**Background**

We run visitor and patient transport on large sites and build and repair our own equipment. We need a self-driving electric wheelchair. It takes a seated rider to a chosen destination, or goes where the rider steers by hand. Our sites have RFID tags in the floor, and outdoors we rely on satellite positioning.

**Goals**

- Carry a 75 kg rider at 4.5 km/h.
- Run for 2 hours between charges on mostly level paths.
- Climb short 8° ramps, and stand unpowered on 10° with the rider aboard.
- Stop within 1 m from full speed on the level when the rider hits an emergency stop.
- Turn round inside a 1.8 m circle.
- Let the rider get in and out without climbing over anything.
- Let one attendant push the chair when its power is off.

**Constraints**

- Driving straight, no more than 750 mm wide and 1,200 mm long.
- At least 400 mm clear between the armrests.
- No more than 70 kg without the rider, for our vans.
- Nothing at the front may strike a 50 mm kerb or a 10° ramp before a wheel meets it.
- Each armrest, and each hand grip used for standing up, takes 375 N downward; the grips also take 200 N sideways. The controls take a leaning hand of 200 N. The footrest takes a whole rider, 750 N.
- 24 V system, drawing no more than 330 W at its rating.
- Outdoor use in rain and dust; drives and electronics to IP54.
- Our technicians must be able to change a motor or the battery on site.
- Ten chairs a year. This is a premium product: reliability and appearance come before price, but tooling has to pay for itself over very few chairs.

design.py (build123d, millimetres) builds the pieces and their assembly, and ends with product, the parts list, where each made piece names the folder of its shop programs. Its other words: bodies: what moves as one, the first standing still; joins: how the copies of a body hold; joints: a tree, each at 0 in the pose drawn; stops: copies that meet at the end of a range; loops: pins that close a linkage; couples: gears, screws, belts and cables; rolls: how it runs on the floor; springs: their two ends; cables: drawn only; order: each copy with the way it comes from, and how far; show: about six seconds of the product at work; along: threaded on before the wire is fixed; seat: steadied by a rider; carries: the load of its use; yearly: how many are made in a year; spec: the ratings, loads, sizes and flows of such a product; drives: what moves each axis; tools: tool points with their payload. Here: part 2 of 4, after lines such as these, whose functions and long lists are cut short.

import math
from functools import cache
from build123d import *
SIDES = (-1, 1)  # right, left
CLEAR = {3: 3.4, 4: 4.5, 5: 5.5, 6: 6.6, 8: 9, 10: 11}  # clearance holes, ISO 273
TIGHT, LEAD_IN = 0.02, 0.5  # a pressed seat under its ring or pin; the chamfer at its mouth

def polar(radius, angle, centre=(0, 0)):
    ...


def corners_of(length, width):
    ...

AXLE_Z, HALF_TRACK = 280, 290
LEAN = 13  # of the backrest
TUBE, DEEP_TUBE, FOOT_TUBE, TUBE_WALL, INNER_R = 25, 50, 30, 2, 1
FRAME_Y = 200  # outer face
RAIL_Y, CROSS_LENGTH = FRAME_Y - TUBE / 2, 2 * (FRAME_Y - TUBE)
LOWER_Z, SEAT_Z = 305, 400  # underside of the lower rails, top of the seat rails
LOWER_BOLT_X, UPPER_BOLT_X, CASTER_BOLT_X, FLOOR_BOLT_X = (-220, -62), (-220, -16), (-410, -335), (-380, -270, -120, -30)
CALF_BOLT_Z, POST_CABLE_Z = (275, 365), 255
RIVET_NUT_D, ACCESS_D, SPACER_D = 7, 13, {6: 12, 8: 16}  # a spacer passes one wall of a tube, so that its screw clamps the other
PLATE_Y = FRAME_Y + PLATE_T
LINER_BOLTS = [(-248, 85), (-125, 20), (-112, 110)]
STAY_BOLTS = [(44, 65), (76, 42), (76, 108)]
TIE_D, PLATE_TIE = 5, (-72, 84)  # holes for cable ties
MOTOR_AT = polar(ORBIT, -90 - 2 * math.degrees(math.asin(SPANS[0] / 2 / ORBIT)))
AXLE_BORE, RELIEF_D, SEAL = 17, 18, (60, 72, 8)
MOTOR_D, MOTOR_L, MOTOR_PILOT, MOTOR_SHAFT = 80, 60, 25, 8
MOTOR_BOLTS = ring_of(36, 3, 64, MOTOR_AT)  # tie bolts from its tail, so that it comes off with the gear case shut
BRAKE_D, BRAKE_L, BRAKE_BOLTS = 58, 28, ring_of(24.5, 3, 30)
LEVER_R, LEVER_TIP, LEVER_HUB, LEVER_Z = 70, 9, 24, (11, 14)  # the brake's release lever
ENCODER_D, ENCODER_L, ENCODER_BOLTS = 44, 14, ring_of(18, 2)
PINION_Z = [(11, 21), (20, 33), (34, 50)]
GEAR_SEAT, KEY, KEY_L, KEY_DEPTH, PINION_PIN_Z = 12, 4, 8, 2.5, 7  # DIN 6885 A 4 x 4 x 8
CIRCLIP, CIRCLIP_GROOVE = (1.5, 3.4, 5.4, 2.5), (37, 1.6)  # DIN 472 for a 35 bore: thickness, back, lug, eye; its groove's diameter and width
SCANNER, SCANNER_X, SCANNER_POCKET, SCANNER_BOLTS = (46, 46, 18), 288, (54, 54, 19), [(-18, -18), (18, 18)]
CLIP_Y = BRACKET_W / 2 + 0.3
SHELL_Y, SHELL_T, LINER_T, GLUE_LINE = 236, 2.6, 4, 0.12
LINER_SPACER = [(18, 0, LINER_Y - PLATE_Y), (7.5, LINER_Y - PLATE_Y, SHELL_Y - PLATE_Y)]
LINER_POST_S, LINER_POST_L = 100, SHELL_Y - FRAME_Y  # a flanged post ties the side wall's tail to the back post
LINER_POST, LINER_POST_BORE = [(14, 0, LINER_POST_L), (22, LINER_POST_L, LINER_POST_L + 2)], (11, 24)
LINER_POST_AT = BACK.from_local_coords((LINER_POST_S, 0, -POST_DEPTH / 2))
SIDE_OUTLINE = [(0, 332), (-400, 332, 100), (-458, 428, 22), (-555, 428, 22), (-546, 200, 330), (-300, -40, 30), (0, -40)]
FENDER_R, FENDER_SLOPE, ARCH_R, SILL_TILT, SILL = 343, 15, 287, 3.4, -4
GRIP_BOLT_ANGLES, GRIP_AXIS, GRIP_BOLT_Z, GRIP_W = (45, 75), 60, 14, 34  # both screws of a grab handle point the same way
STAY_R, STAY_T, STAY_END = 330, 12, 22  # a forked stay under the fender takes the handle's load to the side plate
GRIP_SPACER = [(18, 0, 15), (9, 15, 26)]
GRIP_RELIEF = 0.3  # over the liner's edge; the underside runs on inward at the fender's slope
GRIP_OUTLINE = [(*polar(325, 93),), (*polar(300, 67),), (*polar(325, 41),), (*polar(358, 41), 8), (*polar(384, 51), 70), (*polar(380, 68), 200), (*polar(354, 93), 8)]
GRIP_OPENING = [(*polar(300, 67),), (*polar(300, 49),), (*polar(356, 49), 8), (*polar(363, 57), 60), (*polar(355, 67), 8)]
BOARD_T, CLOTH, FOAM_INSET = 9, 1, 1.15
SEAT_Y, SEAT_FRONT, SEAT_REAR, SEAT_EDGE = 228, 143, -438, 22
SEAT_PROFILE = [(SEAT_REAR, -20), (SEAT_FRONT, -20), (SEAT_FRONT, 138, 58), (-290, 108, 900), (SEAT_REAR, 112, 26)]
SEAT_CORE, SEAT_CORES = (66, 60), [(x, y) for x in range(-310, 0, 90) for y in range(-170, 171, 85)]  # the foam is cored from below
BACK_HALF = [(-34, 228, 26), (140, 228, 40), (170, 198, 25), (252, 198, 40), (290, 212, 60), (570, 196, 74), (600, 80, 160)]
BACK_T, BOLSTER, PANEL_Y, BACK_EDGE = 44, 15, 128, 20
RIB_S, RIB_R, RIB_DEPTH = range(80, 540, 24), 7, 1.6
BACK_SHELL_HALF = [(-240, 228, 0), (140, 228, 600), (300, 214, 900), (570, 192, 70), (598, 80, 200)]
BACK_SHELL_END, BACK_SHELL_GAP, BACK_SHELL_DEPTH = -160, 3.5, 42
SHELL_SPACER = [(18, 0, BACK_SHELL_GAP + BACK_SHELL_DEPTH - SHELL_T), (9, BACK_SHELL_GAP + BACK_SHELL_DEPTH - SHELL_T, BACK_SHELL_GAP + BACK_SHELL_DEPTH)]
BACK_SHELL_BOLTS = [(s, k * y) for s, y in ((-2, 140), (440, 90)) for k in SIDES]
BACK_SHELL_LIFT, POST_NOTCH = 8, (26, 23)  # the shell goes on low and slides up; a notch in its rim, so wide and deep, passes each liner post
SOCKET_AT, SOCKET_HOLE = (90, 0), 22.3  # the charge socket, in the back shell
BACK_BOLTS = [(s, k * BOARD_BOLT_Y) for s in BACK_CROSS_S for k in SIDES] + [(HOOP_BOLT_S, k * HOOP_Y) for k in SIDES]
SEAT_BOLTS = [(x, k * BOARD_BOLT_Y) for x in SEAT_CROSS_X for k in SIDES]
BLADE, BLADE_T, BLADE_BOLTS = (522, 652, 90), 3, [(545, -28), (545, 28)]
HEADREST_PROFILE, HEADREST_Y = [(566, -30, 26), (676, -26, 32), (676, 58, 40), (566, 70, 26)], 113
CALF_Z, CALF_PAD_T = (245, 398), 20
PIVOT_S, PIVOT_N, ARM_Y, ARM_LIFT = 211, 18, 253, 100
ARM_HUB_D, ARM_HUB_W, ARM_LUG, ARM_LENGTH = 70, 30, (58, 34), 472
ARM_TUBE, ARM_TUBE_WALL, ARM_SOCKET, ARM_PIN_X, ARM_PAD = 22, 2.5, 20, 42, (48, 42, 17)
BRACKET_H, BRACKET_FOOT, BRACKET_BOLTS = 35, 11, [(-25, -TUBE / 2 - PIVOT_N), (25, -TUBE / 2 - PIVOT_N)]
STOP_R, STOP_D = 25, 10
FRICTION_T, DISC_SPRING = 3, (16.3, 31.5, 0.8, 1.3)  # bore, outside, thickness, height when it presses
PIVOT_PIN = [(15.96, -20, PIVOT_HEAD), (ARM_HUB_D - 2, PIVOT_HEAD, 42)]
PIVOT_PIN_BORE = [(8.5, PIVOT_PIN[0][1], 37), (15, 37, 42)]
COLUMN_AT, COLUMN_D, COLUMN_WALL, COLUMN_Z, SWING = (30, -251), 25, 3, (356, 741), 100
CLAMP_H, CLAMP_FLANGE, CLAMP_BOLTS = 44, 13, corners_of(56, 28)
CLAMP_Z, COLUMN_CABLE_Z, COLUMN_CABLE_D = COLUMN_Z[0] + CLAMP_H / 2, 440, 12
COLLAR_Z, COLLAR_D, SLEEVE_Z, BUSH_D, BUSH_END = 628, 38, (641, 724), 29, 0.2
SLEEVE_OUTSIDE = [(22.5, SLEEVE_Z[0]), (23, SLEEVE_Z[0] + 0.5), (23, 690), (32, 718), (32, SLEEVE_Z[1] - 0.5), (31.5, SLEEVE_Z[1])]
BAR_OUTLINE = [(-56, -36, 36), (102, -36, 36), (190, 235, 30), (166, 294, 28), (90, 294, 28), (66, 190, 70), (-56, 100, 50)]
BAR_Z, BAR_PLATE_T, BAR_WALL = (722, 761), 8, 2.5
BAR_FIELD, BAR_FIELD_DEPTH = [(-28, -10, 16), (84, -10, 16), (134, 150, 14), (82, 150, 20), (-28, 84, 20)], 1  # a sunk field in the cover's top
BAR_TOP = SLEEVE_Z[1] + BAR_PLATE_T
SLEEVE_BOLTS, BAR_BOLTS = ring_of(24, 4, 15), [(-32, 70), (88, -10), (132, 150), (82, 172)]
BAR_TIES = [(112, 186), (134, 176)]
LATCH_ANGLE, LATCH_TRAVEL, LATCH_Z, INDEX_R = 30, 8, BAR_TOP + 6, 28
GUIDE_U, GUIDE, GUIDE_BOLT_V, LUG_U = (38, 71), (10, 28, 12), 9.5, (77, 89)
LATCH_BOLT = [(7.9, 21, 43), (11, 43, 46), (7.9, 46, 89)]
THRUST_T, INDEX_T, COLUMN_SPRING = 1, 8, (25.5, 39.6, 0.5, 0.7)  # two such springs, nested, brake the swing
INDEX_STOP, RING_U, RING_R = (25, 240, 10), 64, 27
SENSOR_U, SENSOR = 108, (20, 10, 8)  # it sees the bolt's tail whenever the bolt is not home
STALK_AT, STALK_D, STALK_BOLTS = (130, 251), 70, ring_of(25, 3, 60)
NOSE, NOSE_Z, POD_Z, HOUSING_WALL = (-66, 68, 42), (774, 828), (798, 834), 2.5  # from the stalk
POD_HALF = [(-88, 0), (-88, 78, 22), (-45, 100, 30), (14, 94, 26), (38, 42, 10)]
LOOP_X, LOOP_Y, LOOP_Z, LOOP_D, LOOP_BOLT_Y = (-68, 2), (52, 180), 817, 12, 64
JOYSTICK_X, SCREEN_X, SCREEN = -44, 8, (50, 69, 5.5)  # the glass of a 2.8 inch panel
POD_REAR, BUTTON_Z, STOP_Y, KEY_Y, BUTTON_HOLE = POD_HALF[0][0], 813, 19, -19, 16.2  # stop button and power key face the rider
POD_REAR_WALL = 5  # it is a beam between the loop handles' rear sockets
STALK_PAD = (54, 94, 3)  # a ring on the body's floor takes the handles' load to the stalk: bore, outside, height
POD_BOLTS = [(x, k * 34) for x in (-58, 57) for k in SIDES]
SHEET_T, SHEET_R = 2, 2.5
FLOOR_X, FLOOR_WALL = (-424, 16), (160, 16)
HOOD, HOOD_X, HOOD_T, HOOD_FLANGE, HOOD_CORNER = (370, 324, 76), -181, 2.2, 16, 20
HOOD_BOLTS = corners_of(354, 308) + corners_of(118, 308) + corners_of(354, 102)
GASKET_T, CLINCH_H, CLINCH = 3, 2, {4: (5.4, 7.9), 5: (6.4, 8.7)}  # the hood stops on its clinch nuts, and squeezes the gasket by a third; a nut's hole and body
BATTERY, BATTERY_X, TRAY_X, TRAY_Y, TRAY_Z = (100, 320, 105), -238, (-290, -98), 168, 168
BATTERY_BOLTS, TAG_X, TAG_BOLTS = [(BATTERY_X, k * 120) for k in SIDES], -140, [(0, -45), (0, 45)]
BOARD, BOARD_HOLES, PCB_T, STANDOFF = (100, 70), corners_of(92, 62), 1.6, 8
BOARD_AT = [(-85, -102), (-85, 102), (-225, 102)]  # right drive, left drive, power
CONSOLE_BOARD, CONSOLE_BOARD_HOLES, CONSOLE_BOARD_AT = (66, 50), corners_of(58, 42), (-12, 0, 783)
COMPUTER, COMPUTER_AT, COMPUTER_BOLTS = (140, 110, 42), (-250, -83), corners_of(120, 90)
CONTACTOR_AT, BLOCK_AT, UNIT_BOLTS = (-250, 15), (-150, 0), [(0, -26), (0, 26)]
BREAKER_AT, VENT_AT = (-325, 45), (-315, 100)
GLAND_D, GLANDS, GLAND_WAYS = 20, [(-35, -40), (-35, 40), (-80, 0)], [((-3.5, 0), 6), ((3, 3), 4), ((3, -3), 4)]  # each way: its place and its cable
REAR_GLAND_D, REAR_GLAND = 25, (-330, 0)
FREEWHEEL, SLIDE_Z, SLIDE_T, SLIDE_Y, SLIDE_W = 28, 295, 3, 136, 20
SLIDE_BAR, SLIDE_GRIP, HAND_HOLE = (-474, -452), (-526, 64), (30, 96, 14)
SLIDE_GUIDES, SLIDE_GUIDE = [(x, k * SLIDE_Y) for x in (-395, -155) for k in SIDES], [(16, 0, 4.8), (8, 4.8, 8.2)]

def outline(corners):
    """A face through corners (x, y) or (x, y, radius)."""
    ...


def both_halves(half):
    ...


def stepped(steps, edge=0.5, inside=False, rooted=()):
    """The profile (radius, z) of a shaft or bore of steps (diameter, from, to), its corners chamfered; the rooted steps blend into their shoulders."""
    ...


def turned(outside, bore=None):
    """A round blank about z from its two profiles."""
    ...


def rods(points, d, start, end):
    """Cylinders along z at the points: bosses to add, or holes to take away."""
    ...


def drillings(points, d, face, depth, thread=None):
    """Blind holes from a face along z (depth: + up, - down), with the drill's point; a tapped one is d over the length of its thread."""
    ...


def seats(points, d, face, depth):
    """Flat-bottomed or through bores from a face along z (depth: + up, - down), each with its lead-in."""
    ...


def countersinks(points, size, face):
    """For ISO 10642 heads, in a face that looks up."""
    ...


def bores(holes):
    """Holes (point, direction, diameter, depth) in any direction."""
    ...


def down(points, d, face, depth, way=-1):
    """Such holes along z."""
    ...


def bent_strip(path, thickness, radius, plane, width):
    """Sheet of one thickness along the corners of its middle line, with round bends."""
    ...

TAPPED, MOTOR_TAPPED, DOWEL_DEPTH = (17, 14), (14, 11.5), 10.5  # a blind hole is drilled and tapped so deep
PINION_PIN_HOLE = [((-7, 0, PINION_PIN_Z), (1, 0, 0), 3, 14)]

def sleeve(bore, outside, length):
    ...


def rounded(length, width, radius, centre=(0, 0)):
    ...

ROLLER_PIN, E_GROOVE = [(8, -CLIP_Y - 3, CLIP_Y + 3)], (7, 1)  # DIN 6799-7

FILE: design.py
def make_roller_pin():
    with BuildPart() as pin:
        add(turned(stepped(ROLLER_PIN)))
        add([Pos(0, 0, z) * ring(E_GROOVE[0], 10, E_GROOVE[1]) for z in (CLIP_Y, -CLIP_Y - E_GROOVE[1])], mode=Mode.SUBTRACT)
    return pin.part


# ---------------------------------------------------------------- shells

def fender_radius(z):
    return FENDER_R - z * math.tan(math.radians(FENDER_SLOPE))


def fender_body(inset):
    with BuildPart() as fender:
        with BuildSketch(Plane.XZ):
            add(outline([(0, -30), (fender_radius(-30), -30), (fender_radius(40), 40, 45), (274, 88, 8), (0, 88)]))
            if inset:
                offset(amount=-inset, kind=Kind.INTERSECTION)
                Rectangle(10, 88 - inset, align=(Align.MIN, Align.MIN))
            split(bisect_by=Plane.YZ)
            with Locations((0, -12)):
                Rectangle(20, 20, align=Align.MIN)
                Rectangle(400, 40, align=(Align.MIN, Align.MAX), mode=Mode.SUBTRACT)
        revolve(axis=Axis.Z)
    return fender.part


@cache
def side_body(inset):
    """The right side's skin, a crowned panel and the fender that swells from it, turned so that its sill lies level."""
    with BuildPart() as panel:
        with BuildSketch(Plane.XY.offset(-12)):
            add(outline(SIDE_OUTLINE))
            offset(amount=0.6 - inset, kind=Kind.INTERSECTION)
        extrude(amount=64, taper=3)
        with BuildSketch(Plane.XZ):
            Polygon((0, 47 - inset), (760, 18 - inset), (760, 90), (0, 90), align=None)
        revolve(axis=Axis.Z, mode=Mode.SUBTRACT)
        fillet([e for e in panel.faces().sort_by(Axis.Z)[-1].edges() if e.center().X < -5], 14 - inset)
    with BuildPart() as body:
        add(fender_body(inset))
        add(panel.part)
        fillet([e for e in body.edges(Select.NEW) if e.center().Z > -11.9], 10 + inset)
    return body.part.rotate(Axis.Z, SILL_TILT)


def grip_seat(angle, side=-1):
    """On an end of the stay, where a screw of the grab handle enters it; z points out along the screw."""
    (x, y), (u, v) = polar(STAY_R, angle), polar(1, GRIP_AXIS)
    return Plane((-side * x, y, GRIP_BOLT_Z), x_dir=(0, 0, 1), z_dir=(-side * u, v, 0)).location


def fender_holes(side):
    """Through the fender, for the handle's spacers."""
    seats = [Plane(Rot(0, 0, -side * SILL_TILT) * grip_seat(angle, side)) for angle in GRIP_BOLT_ANGLES]
    return [(seat.from_local_coords((0, 0, GRIP_SPACER[0][2])), -seat.z_dir, GRIP_SPACER[0][0] + 0.2, GRIP_SPACER[0][2]) for seat in seats]


def column_notch():
    return rounded(COLUMN_D + 3, 38, 9, (COLUMN_AT[0], FENDER_R + 3)).rotate(Axis.Z, SILL_TILT)


@cache
def side_shell():
    with BuildPart() as shell:
        add(side_body(0))
        add(side_body(SHELL_T), mode=Mode.SUBTRACT)
        split(bisect_by=Plane.XY.offset(GLUE_LINE))
        split(bisect_by=Plane.XZ.offset(-SILL), keep=Keep.BOTTOM)
        add(rods([(0, 0)], 2 * ARCH_R, 0, 100), mode=Mode.SUBTRACT)
        add(bores(fender_holes(-1)), mode=Mode.SUBTRACT)
    return shell.part


def make_right_shell():
    with BuildPart() as shell:
        add(side_shell())
        extrude(column_notch(), amount=60, mode=Mode.SUBTRACT)
    return shell.part


def make_left_shell():
    return mirror(side_shell(), Plane.YZ)


def liner_outline():
    rear_sill = lambda x: SILL - x * math.tan(math.radians(SILL_TILT))
    clamp, top = COLUMN_AT[0] - CLAMP_HALF - 3, SEAT_Z - AXLE_Z + 2
    with BuildSketch() as sketch:
        add(outline(SIDE_OUTLINE))
        Circle(FENDER_R)
        add(outline([(-400, rear_sill(-400)), (-400, -400), (400, -400), (400, -22), (98, -40, 5), (98, top, 14), (clamp, top, 4),
                     (clamp, 98, 5), (-98, 98, 14), (-98, rear_sill(-98), 5)]), mode=Mode.SUBTRACT)
        with Locations(*LINER_BOLTS):
            Circle(LINER_SPACER[1][0] / 2 + 0.5, mode=Mode.SUBTRACT)
        with Locations((LINER_POST_AT.X, LINER_POST_AT.Z - AXLE_Z)):
            Circle(LINER_POST[0][0] / 2 + 0.25, mode=Mode.SUBTRACT)
    return sketch.sketch.face()


def make_liner():
    with BuildPart() as liner:
        extrude(liner_outline(), amount=LINER_T)
    return liner.part


def stay_end(angle):
    """The corners of one of the stay's ends, anticlockwise."""
    middle = polar(STAY_R, angle)
    outer, inner = (polar(STAY_END / 2, GRIP_AXIS + 90 * k, middle) for k in SIDES)
    return [(*polar(-24, GRIP_AXIS, outer), 20), outer, inner, (*polar(-24, GRIP_AXIS, inner), 20)]


def stay_blank():
    lower, upper = map(stay_end, GRIP_BOLT_ANGLES)
    with BuildSketch() as blank:
        add(outline([(35, 74, 8), (35, 58, 8), (78, 25, 10), (110, 90, 80), *lower, (92, 122, 8), *upper, (62, 74, 8)]))
    return blank.sketch.face()


STAY_SEATS = [Plane(Pos(0, 0, STAY_T / 2 - GRIP_BOLT_Z) * grip_seat(angle)) for angle in GRIP_BOLT_ANGLES]


def make_handle_stay():
    with BuildPart() as stay:
        extrude(stay_blank(), amount=STAY_T)
        add(rods(STAY_BOLTS, CLEAR[6], 0, STAY_T), mode=Mode.SUBTRACT)
        add([seat * drillings([(0, 0)], 6, 0, -TAPPED[0], TAPPED[1])[0] for seat in STAY_SEATS], mode=Mode.SUBTRACT)
    return stay.part


def grab_handle(column):
    with BuildPart() as grip:
        with BuildSketch(Plane.XY.offset(-LINER_T)):
            add(outline(GRIP_OUTLINE))
            add(outline(GRIP_OPENING), mode=Mode.SUBTRACT)
        extrude(amount=GRIP_W)
        fillet([e for e in grip.edges().filter_by(Plane.XY) if e.center().X ** 2 + e.center().Y ** 2 > 320 ** 2], 5)
        if column:
            upright = Plane((COLUMN_AT[0], -AXLE_Z, -COLUMN_AT[1] - SHELL_Y), x_dir=(1, 0, 0), z_dir=(0, 1, 0))
            add(upright * turned([(28, 595), (28, 626), (24, COLLAR_Z + 11)]))
            add([upright * cut for cut in rods([(0, 0)], COLUMN_D + 1, 580, 680) + rods([(0, 0)], COLLAR_D + 2, COLLAR_Z - 1, 680)], mode=Mode.SUBTRACT)
        add(fender_body(0), mode=Mode.SUBTRACT)
        add(turned([(fender_radius(z) + GRIP_RELIEF, z) for z in (-GRIP_W, 0)]), mode=Mode.SUBTRACT)
        for d, start, end in GRIP_SPACER + [(WASHERS[6][1] + 0.6, GRIP_SPACER[1][2], 60)]:
            add([grip_seat(a) * rods([(0, 0)], d + 0.4, start, end)[0] for a in GRIP_BOLT_ANGLES], mode=Mode.SUBTRACT)
    return grip.part


def make_right_grab_handle():
    return grab_handle(True)


def make_left_grab_handle():
    return mirror(grab_handle(False), Plane.YZ)


@cache
def back_shell_body(inset):
    with BuildPart() as body:
        with BuildSketch(Plane.XY.offset(-12)):
            add(outline(both_halves(BACK_SHELL_HALF)))
            offset(amount=1 - inset, kind=Kind.INTERSECTION)
        extrude(amount=BACK_SHELL_DEPTH + 12 - inset, taper=5)
        fillet([e for e in body.edges().group_by(Axis.Z)[-1] if e.center().X > BACK_SHELL_END - 40], 28 - inset)
    return body.part


SHELL_HOLE = SHELL_SPACER[1][0] + 0.5


def post_notches():
    return [rounded(POST_NOTCH[0], 40, 9, (LINER_POST_S + BACK_SHELL_LIFT / 2, k * BACK_SHELL_HALF[0][1])) for k in SIDES]


def make_back_shell():
    with BuildPart() as shell:
        add(back_shell_body(0))
        add(back_shell_body(SHELL_T), mode=Mode.SUBTRACT)
        split(bisect_by=Plane.XY)
        split(bisect_by=Plane.YZ.offset(BACK_SHELL_END))
        add(rods(BACK_SHELL_BOLTS, SHELL_HOLE, 0, BACK_SHELL_DEPTH) + rods([SOCKET_AT], SOCKET_HOLE, 0, BACK_SHELL_DEPTH), mode=Mode.SUBTRACT)
        for notch in post_notches():
            extrude(notch, amount=POST_NOTCH[1], mode=Mode.SUBTRACT)
    return shell.part


def shouldered(steps, screw):
    """The profiles of a spacer whose spigot passes a plastic wall, so that the screw bears on metal."""
    return stepped(steps, 0.3), stepped([(CLEAR[screw], 0, steps[-1][2])], 0.3, inside=True)


def make_back_shell_spacer():
    return turned(*shouldered(SHELL_SPACER, 6))


def make_liner_spacer():
    return turned(*shouldered(LINER_SPACER, 5))


LINER_POST_PROFILES = stepped(LINER_POST, 0.3), stepped([(6, 0, LINER_POST[-1][2])], 0.3, inside=True)


def make_liner_post():
    with BuildPart() as post:
        add(turned(*LINER_POST_PROFILES))
        add(drillings([(0, 0)], LINER_POST_BORE[0], LINER_POST[-1][2], -LINER_POST_BORE[1]), mode=Mode.SUBTRACT)
    return post.part


def make_handle_spacer():
    return turned(*shouldered(GRIP_SPACER, 6))


# ---------------------------------------------------------------- seat and back

@cache
def seat_body(inset):
    with BuildPart() as body:
        with BuildSketch(Plane.XZ):
            add(outline(SEAT_PROFILE))
            if inset:
                offset(amount=-inset, kind=Kind.INTERSECTION)
        extrude(amount=SEAT_Y - inset, both=True)
        fillet([e for e in body.edges().filter_by(Plane.XZ) if e.center().Z > 0], SEAT_EDGE - inset)
    return body.part


@cache
def back_body(inset):
    face = BACK_T - inset
    with BuildPart() as body:
        with BuildSketch(Plane.XY.offset(-12)):
            add(outline(both_halves(BACK_HALF)))
            if inset:
                offset(amount=-inset, kind=Kind.INTERSECTION)
        extrude(amount=100)
        with BuildSketch(Plane.YZ):
            add(outline([(y, z, *r) for z, y, *r in both_halves([(120, 240), (face + BOLSTER * 1.5, 240), (face, PANEL_Y, 100 + inset)])]))
        extrude(amount=700, both=True, mode=Mode.SUBTRACT)
        fillet([e for wall in body.faces() if abs(wall.normal_at().Z) < 0.01 for e in wall.edges() if e.bounding_box().min.Z > 0], BACK_EDGE - inset)
        with BuildPart(mode=Mode.PRIVATE) as rib:
            Cylinder(RIB_R + inset, 2 * (PANEL_Y - 14 + inset), rotation=(90, 0, 0))
            fillet(rib.edges().filter_by(GeomType.CIRCLE), RIB_R - 0.5 + inset)
        add([Pos(s, 0, BACK_T + RIB_R - RIB_DEPTH) * rib.part for s in RIB_S], mode=Mode.SUBTRACT)
    return body.part


def upholstery(body):
    with BuildPart() as cover:
        add(body(0))
        add(body(CLOTH), mode=Mode.SUBTRACT)
        split(bisect_by=Plane.XY)
    return cover.part


def cushion(body, nuts):
    with BuildPart() as foam:
        add(body(FOAM_INSET))
        split(bisect_by=Plane.XY.offset(BOARD_T))
        add(rods(nuts, 24, BOARD_T, BOARD_T + 6), mode=Mode.SUBTRACT)
    return foam.part


BACK_NUTS = BACK_BOLTS + BACK_SHELL_BOLTS + BLADE_BOLTS


def make_seat_cover():
    return upholstery(seat_body)


def make_seat_foam():
    d, depth = SEAT_CORE
    with BuildPart() as foam:
        add(cushion(seat_body, SEAT_BOLTS))
        add([Pos(x, y, BOARD_T) * turned([(d / 2, 0), (d / 2 - 5, depth, 12)]) for x, y in SEAT_CORES], mode=Mode.SUBTRACT)
    return foam.part


def make_back_cover():
    return upholstery(back_body)


def make_back_foam():
    return cushion(back_body, BACK_NUTS)


def board_outline(corners):
    with BuildSketch() as sketch:
        add(outline(corners))
        offset(amount=-FOAM_INSET, kind=Kind.INTERSECTION)
    return sketch.sketch.face()


SEAT_PLAN = both_halves([(SEAT_REAR, SEAT_Y, SEAT_EDGE), (SEAT_FRONT, SEAT_Y, SEAT_EDGE)])
T_NUT_D = 7.5


def plywood_board(corners, nuts):
    with BuildPart() as board:
        extrude(board_outline(corners), amount=BOARD_T)
        add(rods(nuts, T_NUT_D, 0, BOARD_T), mode=Mode.SUBTRACT)
    return board.part


def make_seat_board():
    return plywood_board(SEAT_PLAN, SEAT_BOLTS)


def make_back_board():
    return plywood_board(both_halves(BACK_HALF), BACK_NUTS)


def make_headrest_blade():
    start, end, width = BLADE
    with BuildPart() as blade:
        with BuildSketch():
            add(outline(both_halves([(start, width / 2, 6), (end, width / 2, 20)])))
            with Locations(*BLADE_BOLTS):
                Circle(CLEAR[6] / 2, mode=Mode.SUBTRACT)
        extrude(amount=BLADE_T)
    return blade.part


def make_headrest():
    shoulder = BACK_HALF[-1][0] + 1
    with BuildPart() as pillow:
        with BuildSketch(Plane.XZ):
            add(outline(HEADREST_PROFILE))
        extrude(amount=HEADREST_Y, both=True)
        fillet(pillow.edges().filter_by(Plane.XZ), 24)
        with Locations((shoulder, 0, BACK_T + 1)):
            Box(100, 300, 100, align=(Align.MAX, Align.CENTER, Align.MAX), mode=Mode.SUBTRACT)
        with Locations((BLADE[1] + 1, 0, 0.1)):
            Box(100, BLADE[2] + 1, BLADE_T + 0.2, align=(Align.MAX, Align.CENTER, Align.MAX), mode=Mode.SUBTRACT)
    return pillow.part


CALF_BOLTS = [(0, z) for z in CALF_BOLT_Z]


def make_calf_plate():
    with BuildPart() as plate:
        with BuildSketch():
            with Locations((0, sum(CALF_Z) / 2)):
                RectangleRounded(2 * PLATE_Y, CALF_Z[1] - CALF_Z[0] - 8, 10)
            with Locations(*CALF_BOLTS):
                Circle(CLEAR[5] / 2, mode=Mode.SUBTRACT)
        extrude(amount=SHEET_T)
    return plate.part


def make_calf_pad():
    with BuildPart() as pad:
        with BuildSketch():
            with Locations((0, sum(CALF_Z) / 2)):
                RectangleRounded(2 * SEAT_Y, CALF_Z[1] - CALF_Z[0], 16)
        extrude(amount=CALF_PAD_T, taper=2)
        fillet(pad.edges().group_by(Axis.Z)[-1], 13)
        add(rods(CALF_BOLTS, 14, 0, 5), mode=Mode.SUBTRACT)
    return pad.part


# ---------------------------------------------------------------- armrest

def bracket_outlines():
    """Foot and boss, round the pivot: x runs along the back post, y forward."""
    rear, front = -TUBE - PIVOT_N + 1, ARM_HUB_D / 2 - 8
    return (outline([(-38, rear, 8), (38, rear, 8), (38, front, 34), (-38, front, 34)]),
            outline([(-36, 1 - PIVOT_N, 4), (36, 1 - PIVOT_N, 4), (36, front - 2, 32), (-36, front - 2, 32)]))


STOP_HOLES, STOP_DEPTH, PIVOT_BORE, ARM_BORE = [(-STOP_R, 0), (STOP_R, 0)], 24, 16, 20


def make_pivot_bracket():
    foot, boss = bracket_outlines()
    with BuildPart() as bracket:
        extrude(foot, amount=BRACKET_FOOT)
        extrude(boss, amount=BRACKET_H)
        add(rods(BRACKET_BOLTS, 8, 0, BRACKET_FOOT) + rods([(0, 0)], 8, 0, BRACKET_H), mode=Mode.SUBTRACT)
        add(seats([(0, 0)], PIVOT_BORE, BRACKET_H, PIVOT_PIN[0][1]) + drillings(STOP_HOLES, STOP_D - TIGHT, BRACKET_H, -STOP_DEPTH - 1.5), mode=Mode.SUBTRACT)
    return bracket.part


FRICTION_D = ARM_HUB_D - 2
FRICTION_HOLES = down([(0, 0)], PIVOT_BORE + 0.05, FRICTION_T, FRICTION_T) + down(STOP_HOLES, STOP_D + 0.05, FRICTION_T, FRICTION_T)  # the stop pin keeps it from turning


def make_friction_washer():
    with BuildPart() as washer:
        Cylinder(FRICTION_D / 2, FRICTION_T, align=(Align.CENTER, Align.CENTER, Align.MIN))
        add(bores(FRICTION_HOLES), mode=Mode.SUBTRACT)
    return washer.part


def arm_hub_outline():
    with BuildSketch() as sketch:
        Circle(ARM_HUB_D / 2)
        add(outline(both_halves([(0, ARM_LUG[1] / 2), (ARM_LUG[0], ARM_LUG[1] / 2, 3)])))
        fillet([v for v in sketch.vertices() if abs(math.hypot(v.X, v.Y) - ARM_HUB_D / 2) < 0.01 and v.X > 0], 14)
    return sketch.sketch.face()


def stop_slot():
    with BuildSketch() as slot:
        SlotArc(CenterArc((0, 0), STOP_R, LEAN - 90, -ARM_LIFT, mode=Mode.PRIVATE), STOP_D + 0.1)
    return slot.sketch.face()


ARM_SOCKET_HOLE = [((ARM_LUG[0], 0, ARM_HUB_W / 2), (-1, 0, 0), ARM_TUBE + 0.1, ARM_LUG[0] - ARM_SOCKET)]


def make_armrest_hub():
    with BuildPart() as hub:
        extrude(arm_hub_outline(), amount=ARM_HUB_W)
        extrude(stop_slot(), amount=ARM_HUB_W, mode=Mode.SUBTRACT)
        add(seats([(0, 0)], ARM_BORE, ARM_HUB_W, -ARM_HUB_W) + rods([(ARM_PIN_X, 0)], 6, 0, ARM_HUB_W) + bores(ARM_SOCKET_HOLE), mode=Mode.SUBTRACT)
    return hub.part


PIVOT_PIN_PROFILES = stepped(PIVOT_PIN, 0.6)[:-2] + [(PIVOT_PIN[1][0] / 2, 38), (24, PIVOT_PIN[1][2])], stepped(PIVOT_PIN_BORE, inside=True)


def make_pivot_pin():
    return turned(*PIVOT_PIN_PROFILES)


ARM_START, ARM_END, ARM_PAD_BORE = ARM_SOCKET + 0.5, ARM_LENGTH - 8, ARM_TUBE + 0.1
ARM_TUBE_HOLE = [((ARM_PIN_X, 0, -ARM_TUBE / 2), (0, 0, 1), 6, ARM_TUBE)]


def make_armrest_tube():
    with BuildPart() as tube:
        with BuildSketch(Plane.YZ.offset(ARM_START)):
            Circle(ARM_TUBE / 2)
            Circle(ARM_TUBE / 2 - ARM_TUBE_WALL, mode=Mode.SUBTRACT)
        extrude(amount=ARM_END - ARM_START)
        add(bores(ARM_TUBE_HOLE), mode=Mode.SUBTRACT)
    return tube.part


def pad_section():
    return rounded(ARM_PAD[1], ARM_PAD[0], ARM_PAD[2])


def make_armrest_pad():
    with BuildPart() as pad:
        with BuildSketch(Plane.YZ.offset(ARM_LUG[0])):
            add(pad_section())
            Circle(ARM_PAD_BORE / 2, mode=Mode.SUBTRACT)
        extrude(amount=ARM_END - ARM_LUG[0])
    return pad.part


def make_armrest_tip():
    with BuildPart() as tip:
        with BuildSketch(Plane.YZ.offset(ARM_END)):
            add(pad_section())
        extrude(amount=ARM_LENGTH - ARM_END)
        fillet(tip.edges().group_by(Axis.X)[-1], 6)
        with BuildSketch(Plane.YZ.offset(ARM_END)):
            Circle(ARM_TUBE / 2 - ARM_TUBE_WALL - 0.1)
            Circle(6, mode=Mode.SUBTRACT)
        extrude(amount=-18)
    return tip.part


# ---------------------------------------------------------------- console

CLAMP_REACH, CLAMP_HALF, CLAMP_WING, COLUMN_BORE = -COLUMN_AT[1] - PLATE_Y, 17, 35, COLUMN_D + 0.1
COLUMN_BRACKET_HOLES = ([((x, CLAMP_REACH, CLAMP_H / 2 + z), (0, -1, 0), CLEAR[6], CLAMP_FLANGE) for x, z in CLAMP_BOLTS]
                        + [((0, -CLAMP_HALF, CLAMP_H / 2), (0, 1, 0), 6, CLAMP_HALF + CLAMP_REACH)])


def clamp_outline():
    """Round the column: y points to the side plate."""
    return outline([(y, x, *r) for x, y, *r in both_halves([(-CLAMP_HALF, CLAMP_HALF, 8), (CLAMP_REACH - CLAMP_FLANGE, CLAMP_HALF, 6.5), (CLAMP_REACH - CLAMP_FLANGE, CLAMP_WING), (CLAMP_REACH, CLAMP_WING)])])


def make_column_bracket():
    with BuildPart() as bracket:
        extrude(clamp_outline(), amount=CLAMP_H)
        add(seats([(0, 0)], COLUMN_BORE, CLAMP_H, -CLAMP_H) + bores(COLUMN_BRACKET_HOLES), mode=Mode.SUBTRACT)
    return bracket.part


COLUMN_HOLES = [((0, -COLUMN_D / 2, CLAMP_Z), (0, 1, 0), 6, COLUMN_D), ((-COLUMN_D / 2, 0, COLUMN_CABLE_Z), (1, 0, 0), COLUMN_CABLE_D, COLUMN_D / 2)]


def make_column():
    with BuildPart() as column:
        add(Pos(0, 0, COLUMN_Z[0]) * ring(COLUMN_D - 2 * COLUMN_WALL, COLUMN_D, COLUMN_Z[1] - COLUMN_Z[0]))
        add(bores(COLUMN_HOLES), mode=Mode.SUBTRACT)
    return column.part


COLLAR = (COLUMN_D + 0.2, COLLAR_D, SLEEVE_Z[0] - THRUST_T - sum(COLUMN_SPRING[2:]) - COLLAR_Z)
COLLAR_HOLES = [((*polar(COLLAR_D / 2, a), COLLAR[2] / 2), (*polar(-1, a), 0), 6, 9) for a in (0, 120)]


def make_column_collar():
    with BuildPart() as collar:
        add(sleeve(*COLLAR))
        add(bores(COLLAR_HOLES), mode=Mode.SUBTRACT)
    return collar.part


def make_thrust_washer():
    return ring(COLUMN_D + 0.4, COLUMN_SPRING[1], THRUST_T)


def make_index_disc():
    radius, angle, d = INDEX_STOP
    with BuildPart() as disc:
        with BuildSketch():
            Circle(INDEX_R)
            Circle(COLUMN_D / 2 + 0.1, mode=Mode.SUBTRACT)
            with Locations(Rot(0, 0, LATCH_ANGLE) * Pos(INDEX_R, 0)):
                Rectangle(16, 8.2, mode=Mode.SUBTRACT)
            SlotArc(CenterArc((0, 0), radius, angle, -SWING, mode=Mode.PRIVATE), d + 0.1, mode=Mode.SUBTRACT)
        extrude(amount=INDEX_T)
    return disc.part


SLEEVE_BORE, SLEEVE_TAPPED = stepped([(BUSH_D, *SLEEVE_Z)], inside=True), (13, 10)


def make_swivel_sleeve():
    with BuildPart() as swivel:
        add(turned(SLEEVE_OUTSIDE, SLEEVE_BORE))
        add(drillings(SLEEVE_BOLTS, 5, SLEEVE_Z[1], -SLEEVE_TAPPED[0], SLEEVE_TAPPED[1]), mode=Mode.SUBTRACT)
    return swivel.part


def on_latch(u, v=0):
    """From the latch's frame (u along its bolt) to the crossbar's."""
    return polar(v, LATCH_ANGLE + 90, polar(u, LATCH_ANGLE))


def bar_outline(inset):
    with BuildSketch() as sketch:
        add(outline(BAR_OUTLINE))
        if inset:
            offset(amount=-inset, kind=Kind.INTERSECTION)
    return sketch.sketch.face()


GUIDE_BOLTS = [on_latch(u, k * GUIDE_BOLT_V) for u in GUIDE_U for k in SIDES]
SENSOR_HOLES = [(k * 5, 0) for k in SIDES]
SENSOR_BOLTS = [on_latch(SENSOR_U + u) for u, _ in SENSOR_HOLES]
CONSOLE_BOLTS = [(STALK_AT[0] + x, STALK_AT[1] + y) for x, y in STALK_BOLTS]


@cache
def crossbar_blank():
    with BuildSketch() as blank:
        add(bar_outline(BAR_WALL + 0.5))
        Circle(COLUMN_D / 2 + 1, mode=Mode.SUBTRACT)
        with Locations(Rot(0, 0, LATCH_ANGLE) * Pos((sum(LUG_U) + LATCH_TRAVEL) / 2 - 0.3, 0)):
            Rectangle(LUG_U[1] - LUG_U[0] + LATCH_TRAVEL + 0.6, 14.6, mode=Mode.SUBTRACT)
        add(outline([(0, 78, 14), (84, 78, 14), (112, 150, 10), (70, 150, 14)]), mode=Mode.SUBTRACT)
    return blank.sketch.face()


def make_crossbar():
    with BuildPart() as bar:
        extrude(crossbar_blank(), amount=BAR_PLATE_T)
        for points, d in ((SLEEVE_BOLTS + CONSOLE_BOLTS, CLEAR[5]), (BAR_BOLTS, CLEAR[4]), (BAR_TIES, TIE_D), (GUIDE_BOLTS, 4), (SENSOR_BOLTS, 3), ([polar(*INDEX_STOP[:2])], INDEX_STOP[2] - TIGHT)):
            add(rods(points, d, 0, BAR_PLATE_T), mode=Mode.SUBTRACT)
        add(countersinks(SLEEVE_BOLTS, 5, BAR_PLATE_T), mode=Mode.SUBTRACT)
    return bar.part


def make_crossbar_cover():
    def skin(inset):
        with BuildPart() as body:
            with BuildSketch(Plane.XY.offset(BAR_Z[0])):
                add(bar_outline(inset))
            extrude(amount=BAR_Z[1] - BAR_Z[0] - inset)
            fillet(body.edges().group_by(Axis.Z)[-1], 14 - inset)
        return body.part

    with BuildPart() as cover:
        add(skin(0))
        with BuildPart(mode=Mode.SUBTRACT):
            add(skin(BAR_WALL))
            add(rods(BAR_BOLTS, 11, BAR_TOP, BAR_Z[1]), mode=Mode.SUBTRACT)
        add(rods(BAR_BOLTS, 5, BAR_TOP, BAR_TOP + 10) + rods([STALK_AT], STALK_D + 0.8, BAR_TOP, BAR_Z[1]), mode=Mode.SUBTRACT)
        with BuildSketch(Plane.XY.offset(BAR_Z[1])):
            add(outline(BAR_FIELD))
        extrude(amount=-BAR_FIELD_DEPTH, mode=Mode.SUBTRACT)
    return cover.part


GUIDE_BORE, GUIDE_HOLES = [((-GUIDE[0] / 2, 0, LATCH_Z - BAR_TOP), (1, 0, 0), 8.05, GUIDE[0])], [(0, k * GUIDE_BOLT_V) for k in SIDES]


def make_latch_guide():
    with BuildPart() as guide:
        Box(*GUIDE, align=(Align.CENTER, Align.CENTER, Align.MIN))
        add(bores(GUIDE_BORE) + rods(GUIDE_HOLES, CLEAR[4], 0, GUIDE[2]), mode=Mode.SUBTRACT)
    return guide.part


LATCH_PIN_HOLE = [((-4, 0, sum(LUG_U) / 2), (1, 0, 0), 3, 8)]


def make_latch_bolt():
    with BuildPart() as bolt:
        add(turned(stepped(LATCH_BOLT, 0.6)))
        add(bores(LATCH_PIN_HOLE), mode=Mode.SUBTRACT)
    return bolt.part


LATCH_SPRING = (1, 11, GUIDE_U[1] - GUIDE[0] / 2 - LATCH_BOLT[1][2])  # wire, outside, fitted length


def make_latch_spring():
    return ring(LATCH_SPRING[1] - 2 * LATCH_SPRING[0], *LATCH_SPRING[1:])


def make_latch_ring():
    top = SLEEVE_Z[1] - 1
    with BuildPart() as pull:
        with Locations((RING_U, 0, top)):
            Torus(RING_R, 4.5, rotation=(90, 0, 0))
        split(bisect_by=Plane.XY.offset(top - 1), keep=Keep.BOTTOM)
        with Locations((RING_U, 0, top - 2)):
            Box(2 * RING_R + 10, 12, 4)
        with Locations((LUG_U[0], 0, top)):
            Box(LUG_U[1] - LUG_U[0], 14, LATCH_Z + 7 - top, align=(Align.MIN, Align.CENTER, Align.MIN))
        add(bores([((LUG_U[0], 0, LATCH_Z), (1, 0, 0), 8.1, 20)]) + rods([(sum(LUG_U) / 2, 0)], 3, LATCH_Z - 8, LATCH_Z + 8), mode=Mode.SUBTRACT)
    return pull.part


def nose_outline(inset):
    return outline(both_halves([(NOSE[0] + inset, NOSE[2] - inset, 6 - inset), (NOSE[1] - inset, NOSE[2] - inset, 9 - inset)]))

CONSOLE_BOARD_BOLTS = [(CONSOLE_BOARD_AT[0] + x, y) for x, y in CONSOLE_BOARD_HOLES]
TROUGH = (17.5, 66, 27.5)


def make_console_body():
    floor = NOSE_Z[0] + HOUSING_WALL
    with BuildPart() as body:
        with BuildSketch(Plane.XY.offset(NOSE_Z[0])):
            add(nose_outline(0))
        extrude(amount=NOSE_Z[1] - NOSE_Z[0])
        fillet(body.edges().group_by(Axis.Z)[0], 5)
        add(rods([(0, 0)], STALK_D, BAR_TOP, floor))
        with BuildSketch(Plane.XY.offset(floor)):
            add(nose_outline(HOUSING_WALL))
        extrude(amount=NOSE_Z[1], mode=Mode.SUBTRACT)
        with BuildSketch(Plane.XY.offset(floor)):
            add(nose_outline(HOUSING_WALL))
            Circle(STALK_PAD[1] / 2, mode=Mode.INTERSECT)
            Circle(STALK_PAD[0] / 2, mode=Mode.SUBTRACT)
        extrude(amount=STALK_PAD[2])
        with Locations((POD_REAR + POD_REAR_WALL + 0.4, 0, POD_Z[0])):  # a trough shuts the two buttons in from below
            Box(*TROUGH, align=(Align.MIN, Align.CENTER, Align.MIN))
            with Locations((0, 0, HOUSING_WALL)):
                Box(TROUGH[0] + 2 * HOUSING_WALL, TROUGH[1] - 2 * HOUSING_WALL, NOSE_Z[1], align=(Align.MIN, Align.CENTER, Align.MIN), mode=Mode.SUBTRACT)
        add(rods([(0, 0)], STALK_D - 8, BAR_TOP, NOSE_Z[0] - 1) + rods([(-6, -14)], 30, BAR_TOP, floor + STALK_PAD[2]), mode=Mode.SUBTRACT)
        add(rods(STALK_BOLTS, 14, BAR_TOP, NOSE_Z[0]) + rods(POD_BOLTS, 12, floor, NOSE_Z[1]) + rods(CONSOLE_BOARD_BOLTS, 8, NOSE_Z[0], CONSOLE_BOARD_AT[2]))
        add(rods(STALK_BOLTS, 6, BAR_TOP, BAR_TOP + 14) + rods(CONSOLE_BOARD_BOLTS, 4, CONSOLE_BOARD_AT[2] - 6.5, CONSOLE_BOARD_AT[2]), mode=Mode.SUBTRACT)
        add(rods(POD_BOLTS, 5, NOSE_Z[1] - 11, NOSE_Z[1]), mode=Mode.SUBTRACT)
        add(bores([((0, -STALK_D / 2 - 1, BAR_TOP + 6), (0, 1, 0), 18, 12)]), mode=Mode.SUBTRACT)
    return body.part


LOOP_BOLTS = [(x, k * LOOP_BOLT_Y) for x in LOOP_X for k in SIDES]
SOCKET_WEBS = [(POD_REAR + POD_REAR_WALL, k * LOOP_BOLT_Y) for k in SIDES]  # they join the rear sockets to the rear wall


def make_console_pod():
    def skin(inset):
        with BuildPart() as body:
            with BuildSketch(Plane.XY.offset(POD_Z[0])):
                add(outline(both_halves(POD_HALF[1:])))
                if inset:
                    offset(amount=-inset, kind=Kind.INTERSECTION)
            extrude(amount=POD_Z[1] - POD_Z[0] - inset)
            fillet(body.edges().group_by(Axis.Z)[-1], 8 - inset)
        return body.part

    with BuildPart() as pod:
        add(skin(0))
        with BuildPart(mode=Mode.SUBTRACT):
            add(skin(HOUSING_WALL))
            with Locations(*[(x, y + math.copysign(20, y), LOOP_Z - 10) for x, y in LOOP_BOLTS + SOCKET_WEBS]):
                Box(20, 64, 40, align=(Align.CENTER, Align.CENTER, Align.MIN), mode=Mode.SUBTRACT)
            with Locations((0, 0, NOSE_Z[1])):  # the roof keeps its full thickness from socket to socket
                Box(-2 * POD_REAR, 2 * LOOP_Y[0], POD_Z[1] - NOSE_Z[1], align=(Align.CENTER, Align.CENTER, Align.MIN), mode=Mode.SUBTRACT)
            split(bisect_by=Plane.YZ.offset(POD_REAR + POD_REAR_WALL))
        with BuildSketch(Plane.XY.offset(NOSE_Z[1])):
            add(nose_outline(0))
        extrude(amount=POD_Z[1] - NOSE_Z[1] - 0.5)
        with BuildSketch(Plane.XY.offset(NOSE_Z[1])):
            add(nose_outline(-0.4))
        extrude(amount=POD_Z[0] - NOSE_Z[1], mode=Mode.SUBTRACT)
        with Locations((SCREEN_X, 0, NOSE_Z[1])):
            Box(SCREEN[0] + 0.6, SCREEN[1] + 0.6, 20, mode=Mode.SUBTRACT)
        add(bores([((POD_REAR, y, BUTTON_Z), (1, 0, 0), BUTTON_HOLE, POD_REAR_WALL) for y in (STOP_Y, KEY_Y)]), mode=Mode.SUBTRACT)
        add(rods([(JOYSTICK_X, 0)], 22.3, NOSE_Z[1], POD_Z[1]) + rods(POD_BOLTS, CLEAR[4], NOSE_Z[1], POD_Z[1]) + rods(POD_BOLTS, 8.4, NOSE_Z[1] + 3, POD_Z[1]), mode=Mode.SUBTRACT)
        with BuildSketch(*[Plane((x, k * LOOP_Y[0], LOOP_Z), x_dir=(1, 0, 0), z_dir=(0, k, 0)) for x in LOOP_X for k in SIDES]):
            SlotOverall(LOOP_D + 1.6, LOOP_D + 0.3)
        extrude(amount=60, mode=Mode.SUBTRACT)
        add(rods(LOOP_BOLTS, CLEAR[5], POD_Z[0], LOOP_Z), mode=Mode.SUBTRACT)
    return pod.part


LOOP_HALF = (LOOP_X[1] - LOOP_X[0]) / 2
LOOP_START, LOOP_BEND = LOOP_Y[0] + 0.5, LOOP_Y[1] - LOOP_HALF
LOOP_HOLES = [((k * LOOP_HALF, LOOP_BOLT_Y, -LOOP_D / 2), (0, 0, 1), 4, LOOP_D) for k in SIDES]


def make_loop_handle():
    with BuildPart() as loop:
        with BuildLine() as path:
            Line((-LOOP_HALF, LOOP_START), (-LOOP_HALF, LOOP_BEND))
            CenterArc((0, LOOP_BEND), LOOP_HALF, 180, -180)
            Line((LOOP_HALF, LOOP_BEND), (LOOP_HALF, LOOP_START))
        with BuildSketch(Plane((-LOOP_HALF, LOOP_START, 0), z_dir=(0, 1, 0))):
            Circle(LOOP_D / 2)
        sweep(path=path.wire())
        add(bores(LOOP_HOLES), mode=Mode.SUBTRACT)
    return loop.part


# ---------------------------------------------------------------- trays and boards

def around(centre, points):
    return [(centre[0] + x, centre[1] + y) for x, y in points]


FLOOR_BOLTS = [(x, k * RAIL_Y) for x in FLOOR_BOLT_X for k in SIDES]
TRAY_BOLTS = [p for p in FLOOR_BOLTS if TRAY_X[0] < p[0] < TRAY_X[1]]
STANDOFFS = [p for centre in BOARD_AT for p in around(centre, BOARD_HOLES)]
UNIT_HOLES = around(COMPUTER_AT, COMPUTER_BOLTS) + around(CONTACTOR_AT, UNIT_BOLTS) + around(BLOCK_AT, UNIT_BOLTS)
HOOD_HOLES = around((HOOD_X, 0), HOOD_BOLTS)
FLOOR_HOLES = [(FLOOR_BOLTS, CLEAR[5]), (STANDOFFS, 4.2), (UNIT_HOLES, CLEAR[4]), (GLANDS, GLAND_D + 0.3), ([REAR_GLAND], REAR_GLAND_D + 0.3), ([BREAKER_AT], 12.3), ([VENT_AT], 8),
               (SEAT_BOLTS[2:], ACCESS_D), (HOOD_HOLES, CLINCH[4][0]), (SLIDE_GUIDES, CLINCH[5][0])]
TRAY_HOLES = [(BATTERY_BOLTS, CLEAR[6]), (around((TAG_X, 0), TAG_BOLTS), CLEAR[4])]
FLOOR_NOTCH = 12


def floor_wings():
    """What lies under the rails stops short of the bends."""
    return outline(both_halves([(FLOOR_X[0] + FLOOR_NOTCH, FRAME_Y - 1, 4), (FLOOR_X[1] - FLOOR_NOTCH, FRAME_Y - 1, 4)]))


def make_electronics_tray():
    (rear, front), (half, height), t = FLOOR_X, FLOOR_WALL, SHEET_T / 2
    with BuildPart() as tray:
        add(bent_strip([(rear + t, height), (rear + t, t), (front - t, t), (front - t, height)], SHEET_T, SHEET_R, Plane.XZ, 2 * half))
        extrude(floor_wings(), amount=SHEET_T)
        add([hole for points, d in FLOOR_HOLES for hole in rods(points, d, 0, SHEET_T)], mode=Mode.SUBTRACT)
    return tray.part


def hood_plan(inset):
    return rounded(HOOD[0] - 2 * (HOOD_FLANGE + inset), HOOD[1] - 2 * (HOOD_FLANGE + inset), HOOD_CORNER - inset)


def hood_body(inset):
    with BuildPart() as body:
        extrude(hood_plan(inset), amount=HOOD[2] - inset, taper=3)
        fillet(body.edges().group_by(Axis.Z)[-1], 8 - inset)
        with BuildSketch(Plane.XY.offset(-1)):
            Rectangle(*HOOD[:2])
        extrude(amount=1 + HOOD_T - inset)
        fillet(body.faces().filter_by(Plane.XY).sort_by(Axis.Z)[1].inner_wires()[0].edges(), 2 + inset)
    return body.part


def make_electronics_hood():
    with BuildPart() as hood:
        add(hood_body(0))
        add(hood_body(HOOD_T), mode=Mode.SUBTRACT)
        add(rods(HOOD_BOLTS, CLEAR[4], 0, HOOD_T), mode=Mode.SUBTRACT)
    return hood.part


def make_hood_gasket():
    with BuildPart() as gasket:
        with BuildSketch():
            RectangleRounded(*HOOD[:2], 4)
            add(hood_plan(0), mode=Mode.SUBTRACT)
            with Locations(*HOOD_BOLTS):
                Circle(CLINCH[4][1] / 2 + 0.3, mode=Mode.SUBTRACT)
        extrude(amount=GASKET_T)
    return gasket.part


LEVER_X = [-side * MOTOR_AT[0] + FREEWHEEL / 2 for side in SIDES]  # of the levers' tips, with the brakes on


def make_freewheel_slide():
    (rear, front), (end, grip), inner, outer = SLIDE_BAR, SLIDE_GRIP, SLIDE_Y - SLIDE_W / 2, SLIDE_Y + SLIDE_W / 2
    right, left = ([(front, k * inner, 15), (x + 14, k * inner, 4), (x + 14, k * outer, 4), (rear, k * outer, 20), (rear, k * grip, 12), (end, k * grip, 20)] for k, x in zip(SIDES, LEVER_X))
    with BuildPart() as slide:
        with BuildSketch():
            add(outline(right + left[::-1]))
            with Locations((end + HAND_HOLE[0] / 2 + 14, 0)):
                RectangleRounded(*HAND_HOLE, mode=Mode.SUBTRACT)
            with Locations(*around((FREEWHEEL / 2, 0), SLIDE_GUIDES)):
                SlotCenterToCenter(FREEWHEEL, SLIDE_GUIDE[1][0] + 0.4, mode=Mode.SUBTRACT)
            with Locations(*[(x, k * inner) for k, x in zip(SIDES, LEVER_X)]):  # open inward, so that a motor comes off with its lever
                RectangleRounded(LEVER_TIP + 0.3, SLIDE_W, 1, mode=Mode.SUBTRACT)
        extrude(amount=SLIDE_T)
    return slide.part


def make_slide_guide():
    return turned(*shouldered(SLIDE_GUIDE, 5))


TRAY_H = LOWER_Z - SHEET_T - TRAY_Z


def make_battery_tray():
    y, t = TRAY_Y - SHEET_T / 2, SHEET_T / 2
    with BuildPart() as tray:
        add(bent_strip([(1 - FRAME_Y, TRAY_H - t), (-y, TRAY_H - t), (-y, t), (y, t), (y, TRAY_H - t), (FRAME_Y - 1, TRAY_H - t)], SHEET_T, SHEET_R,
                       Plane.YZ.offset(sum(TRAY_X) / 2), TRAY_X[1] - TRAY_X[0]))
        add([hole for points, d in TRAY_HOLES for hole in rods(points, d, 0, SHEET_T)] + rods(TRAY_BOLTS, CLEAR[5], TRAY_H - SHEET_T, TRAY_H), mode=Mode.SUBTRACT)
    return tray.part


def bare_board(size, holes):
    with BuildPart() as board:
        with BuildSketch():
            Rectangle(*size)
            with Locations(*holes):
                Circle(1.6, mode=Mode.SUBTRACT)
        extrude(amount=PCB_T)
    return board.part


def make_drive_board():
    return bare_board(BOARD, BOARD_HOLES)


def make_power_board():
    return bare_board(BOARD, BOARD_HOLES)


def make_console_board():
    return bare_board(CONSOLE_BOARD, CONSOLE_BOARD_HOLES)


# ---------------------------------------------------------------- bought units

def ring(bore, outside, length):
    with BuildPart() as part:
        with BuildSketch():
            Circle(outside / 2)
            Circle(bore / 2, mode=Mode.SUBTRACT)
        extrude(amount=length)
    return part.part


def make_motor():
    with BuildPart() as motor:
        add(turned(stepped([(MOTOR_D, -MOTOR_L, 0), (MOTOR_PILOT - 0.04, 0, 3)], 0.8), [(4.1, -MOTOR_L), (4.1, -52), (30.5, -52), (30.5, -12), (4.1, -12), (4.1, 3)]))
        add(rods(MOTOR_FACE_BOLTS, CLEAR[4], -MOTOR_L, 0) + rods(BRAKE_BOLTS, 3, -MOTOR_L, 7 - MOTOR_L), mode=Mode.SUBTRACT)
    return motor.part


MOTOR_FACE_BOLTS = [(x - MOTOR_AT[0], y - MOTOR_AT[1]) for x, y in MOTOR_BOLTS]
BRAKE_Z, ENCODER_Z = -MOTOR_L - BRAKE_L, -MOTOR_L - BRAKE_L - ENCODER_L


def make_motor_rotor():
    with BuildPart() as rotor:
        add(turned(stepped([(7.99, ENCODER_Z + 3, -51), (60, -51, -13), (7.99, -13, PINION_Z[0][1])], 0.4)))
        add(bores(PINION_PIN_HOLE), mode=Mode.SUBTRACT)
    return rotor.part


def make_brake():
    slot = (LEVER_Z[0] - 0.1, LEVER_Z[1] + 0.1)
    with BuildPart() as brake:
        add(turned(stepped([(BRAKE_D, 0, BRAKE_L)]), [(5, 0), (5, 19), (21, 19), (21, 25), (5, 25), (5, BRAKE_L)]))
        add(rods([(0, 0)], LEVER_HUB + 0.2, *slot), mode=Mode.SUBTRACT)
        with Locations((0, 0, slot[0])):
            Box(20, BRAKE_D, slot[1] - slot[0], align=(Align.CENTER, Align.MIN, Align.MIN), mode=Mode.SUBTRACT)
        add(rods(BRAKE_BOLTS, CLEAR[3], 0, BRAKE_L) + rods(BRAKE_BOLTS, 6, 0, 3) + rods(ENCODER_BOLTS, 3, 0, 8), mode=Mode.SUBTRACT)
    return brake.part


def make_brake_lever():
    """It lifts the armature on ball ramps and latches there; the ramps are turned over for the other hand"""
    with BuildPart() as lever:
        with BuildSketch(Plane.XY.offset(LEVER_Z[0])):
            Circle(LEVER_HUB / 2)
            Rectangle(6, LEVER_R, align=(Align.CENTER, Align.MIN))
            with Locations((0, LEVER_R)):
                Circle(LEVER_TIP / 2)
            Circle(5, mode=Mode.SUBTRACT)
        extrude(amount=LEVER_Z[1] - LEVER_Z[0])
    return lever.part


def make_brake_disc():
    return ring(7.98, 40, 5)


def make_encoder():
    with BuildPart() as encoder:
        add(turned(stepped([(ENCODER_D, 0, ENCODER_L)]), [(0, 0), (0, 2), (14, 2), (14, 11), (5, 11), (5, ENCODER_L)]))
        add(rods(ENCODER_BOLTS, CLEAR[3], 0, ENCODER_L), mode=Mode.SUBTRACT)
    return encoder.part


def make_code_wheel():
    return turned([(13, 0), (13, 1), (6, 1), (6, 6)], [(3.99, 0), (3.99, 6)])


def make_shaft_seal():
    bore, outside, width = (size / 2 for size in SEAL)
    return turned([(outside, 0), (outside, 2 * width)], [(outside - 1.5, 0), (outside - 1.5, 6), (bore + 2, 6), (bore + 2, 2), (bore, 2), (bore, 3.5), (bore + 0.8, 2 * width)])


def make_key():
    with BuildPart() as key:
        with BuildSketch(Plane.YZ.offset(GEAR_SEAT / 2 - KEY_DEPTH)):
            SlotOverall(KEY_L, KEY, rotation=90)
        extrude(amount=KEY)
    return key.part


def unit_box(size, holes, d, depth, corner=4):
    """A box that stands on z = 0, with tapped holes in its underside."""
    with BuildPart() as box:
        with BuildSketch():
            RectangleRounded(*size[:2], corner)
        extrude(amount=size[2])
        if holes:
            add(rods(holes, d, 0, depth), mode=Mode.SUBTRACT)
    return box.part


BATTERY_FEET = [(0, y) for _, y in BATTERY_BOLTS]


def make_battery():
    with BuildPart() as pack:
        add(unit_box(BATTERY, BATTERY_FEET, 6, 13, 8))
        with BuildSketch(Plane.XY.offset(30)):
            with Locations((-BATTERY[0] / 2, 0)):
                RectangleRounded(56, 130, 12)
                RectangleRounded(40, 110, 6, mode=Mode.SUBTRACT)
        extrude(amount=16)
        with Locations((-BATTERY[0] / 2 - 8, 0, 85)):
            Box(16, 32, 16)
    return pack.part


def make_computer():
    with BuildPart() as computer:
        add(unit_box(COMPUTER, COMPUTER_BOLTS, 4, 10))
        with Locations((0, 0, COMPUTER[2])):
            with GridLocations(1, 10, 1, 9):
                Box(COMPUTER[0], 6, 12, mode=Mode.SUBTRACT)
    return computer.part


def make_contactor():
    with BuildPart() as contactor:
        add(unit_box((36, 64, 8), UNIT_BOLTS, 4, 8))
        add(rods([(0, 0)], 36, 8, 42) + rods([(-9, 0), (9, 0)], 7, 42, 50))
    return contactor.part


def make_terminal_block():
    with BuildPart() as block:
        add(unit_box((44, 64, 20), UNIT_BOLTS, 4, 10))
        add(rods(corners_of(22, 26), 7, 20, 28))
    return block.part


def make_panel_nut(d):
    return ring(d, d + 4.5, 3)


def make_breaker():
    with BuildPart() as breaker:
        add(turned(stepped([(12, -SHEET_T, 9), (6, 9, 15)], 0.4)))
        with Locations((0, 0, -SHEET_T)):
            Box(30, 16, 34, align=(Align.CENTER, Align.CENTER, Align.MAX))
    return breaker.part


def make_charge_socket():
    """With its cap shut."""
    return turned(stepped([(22, -24, 0), (28, 0, 3), (25, 3, 7)], 0.4))


def make_stop_button():
    return turned([(7.5, -30), (8, -29.5), (8, 0), (10, 0), (10, 3), (6, 3), (6, 11), (15, 11), (15, 16), (10, 20)])


def make_power_key():
    return turned([(7.5, -30), (8, -29.5), (8, 0), (9.5, 0), (9.5, 1), (8.5, 2), (6, 2), (6, 1.5)])


def make_joystick():
    return turned([(10.5, -26), (11, -25.5), (11, 0), (14, 0), (14, 2), (11, 4)], [(0, -26), (0, -10), (6.1, -10), (6.1, 0), (8, 4)])


def make_joystick_lever():
    with BuildPart() as lever:
        with Locations((0, 0, -4)):
            Sphere(6)
        add(turned([(2.5, -2), (2.5, 14), (6, 18), (8, 28), (5, 33)]))
    return lever.part


def make_screen():
    with BuildPart() as screen:
        Box(SCREEN[0] + 8, SCREEN[1] + 7, 3, align=(Align.CENTER, Align.CENTER, Align.MAX))
        Box(*SCREEN, align=(Align.CENTER, Align.CENTER, Align.MIN))
    return screen.part


def make_disc_spring(bore, outside, thickness, height):
    rise = height + 0.2 - thickness
    return turned([(outside / 2, 0), (outside / 2, thickness)], [(bore / 2, rise), (bore / 2, rise + thickness)])


def make_scanner():
    with BuildPart() as scanner:
        add(unit_box(SCANNER, SCANNER_BOLTS, 3, 8, 3))
        add(turned([(18, SCANNER[2]), (17.5, 33), (15.5, 35)]))
    return scanner.part


def make_gland(d, ways):
    """Its dome stands inside the hood, clear of the battery's way; the insert is drawn before the dome squeezes it."""
    with BuildPart() as gland:
        add(turned(stepped([(d, -9, 0), (d + 6, 0, 4), (d + 3, 4, 22)], 0.8)))
        add([hole for place, cable_d in ways for hole in rods([place], cable_d + 0.2, -9, 22)], mode=Mode.SUBTRACT)
    return gland.part


def make_grommet(hole):
    bore, seat, lip = hole / 2 - 3.5, hole / 2, hole / 2 + 1.5
    return turned([(lip, -2), (lip, 0), (seat, 0), (seat, SHEET_T), (lip, SHEET_T), (lip, SHEET_T + 2)], [(bore, -2), (bore, SHEET_T + 2)])


def make_snap_bush():
    seat, bore = COLUMN_CABLE_D / 2, COLUMN_CABLE_D / 2 - 1.1
    return turned([(seat + 1, -1), (seat + 1, 0), (seat, 0), (seat, 4)], [(bore, -1), (bore, 4)])


def make_tube_plug(height, wall=TUBE_WALL):
    with BuildPart() as plug:
        extrude(rounded(TUBE - 0.4, height - 0.4, INNER_R + wall), amount=3)
        extrude(rounded(TUBE - 2 * wall, height - 2 * wall, INNER_R + 0.5), amount=-11)
        extrude(rounded(TUBE - 2 * wall - 4, height - 2 * wall - 4, INNER_R), amount=-11, mode=Mode.SUBTRACT)
    return plug.part


def make_rivet_nut():
    return turned([(RIVET_NUT_D / 2, 0), (RIVET_NUT_D / 2, 11)], [(2.5, 0), (2.5, 11)])


def make_t_nut():
    return turned([(T_NUT_D / 2, -8), (T_NUT_D / 2, 0), (9.5, 0), (9.5, 1.3)], [(3, -8), (3, 1.3)])


def make_e_clip():
    with BuildPart() as clip:
        add(ring(7, 14, 0.9))
        with Locations((5, 0, 0)):
            Box(10, 5.8, 4, mode=Mode.SUBTRACT)
    return clip.part


def make_circlip():
    (thickness, back, lug, eye), outside, taper = CIRCLIP, CIRCLIP_GROOVE[0] / 2, 0.7
    with BuildPart() as clip:
        with BuildSketch():
            Circle(outside)
            with Locations((taper, 0)):
                Circle(outside - back + taper, mode=Mode.SUBTRACT)
            with Locations((outside, 0)):
                Rectangle(outside, 13, mode=Mode.SUBTRACT)
            with Locations(*[polar(outside - lug / 2 - 0.1, k * 25) for k in SIDES]):
                Circle(lug / 2)
                Circle(eye / 2, mode=Mode.SUBTRACT)
        extrude(amount=thickness)
    return clip.part


# ---------------------------------------------------------------- standard parts

HEADS = {"ISO4762": {3: (5.5, 3), 4: (7, 4), 5: (8.5, 5), 6: (10, 6), 8: (13, 8)}, "ISO7380": {3: (5.7, 1.65), 4: (7.6, 2.2), 5: (9.5, 2.75), 6: (10.5, 3.3), 8: (14, 4.4)}}
NUTS = {"ISO7040": {6: (10, 5.2, 7), 8: (13, 6.8, 9.2), 16: (24, 14.8, 19.6)}, "ISO4032": {8: (13, 6.8, 6.8)}, "ISO4035": {12: (18, 6, 6)}}
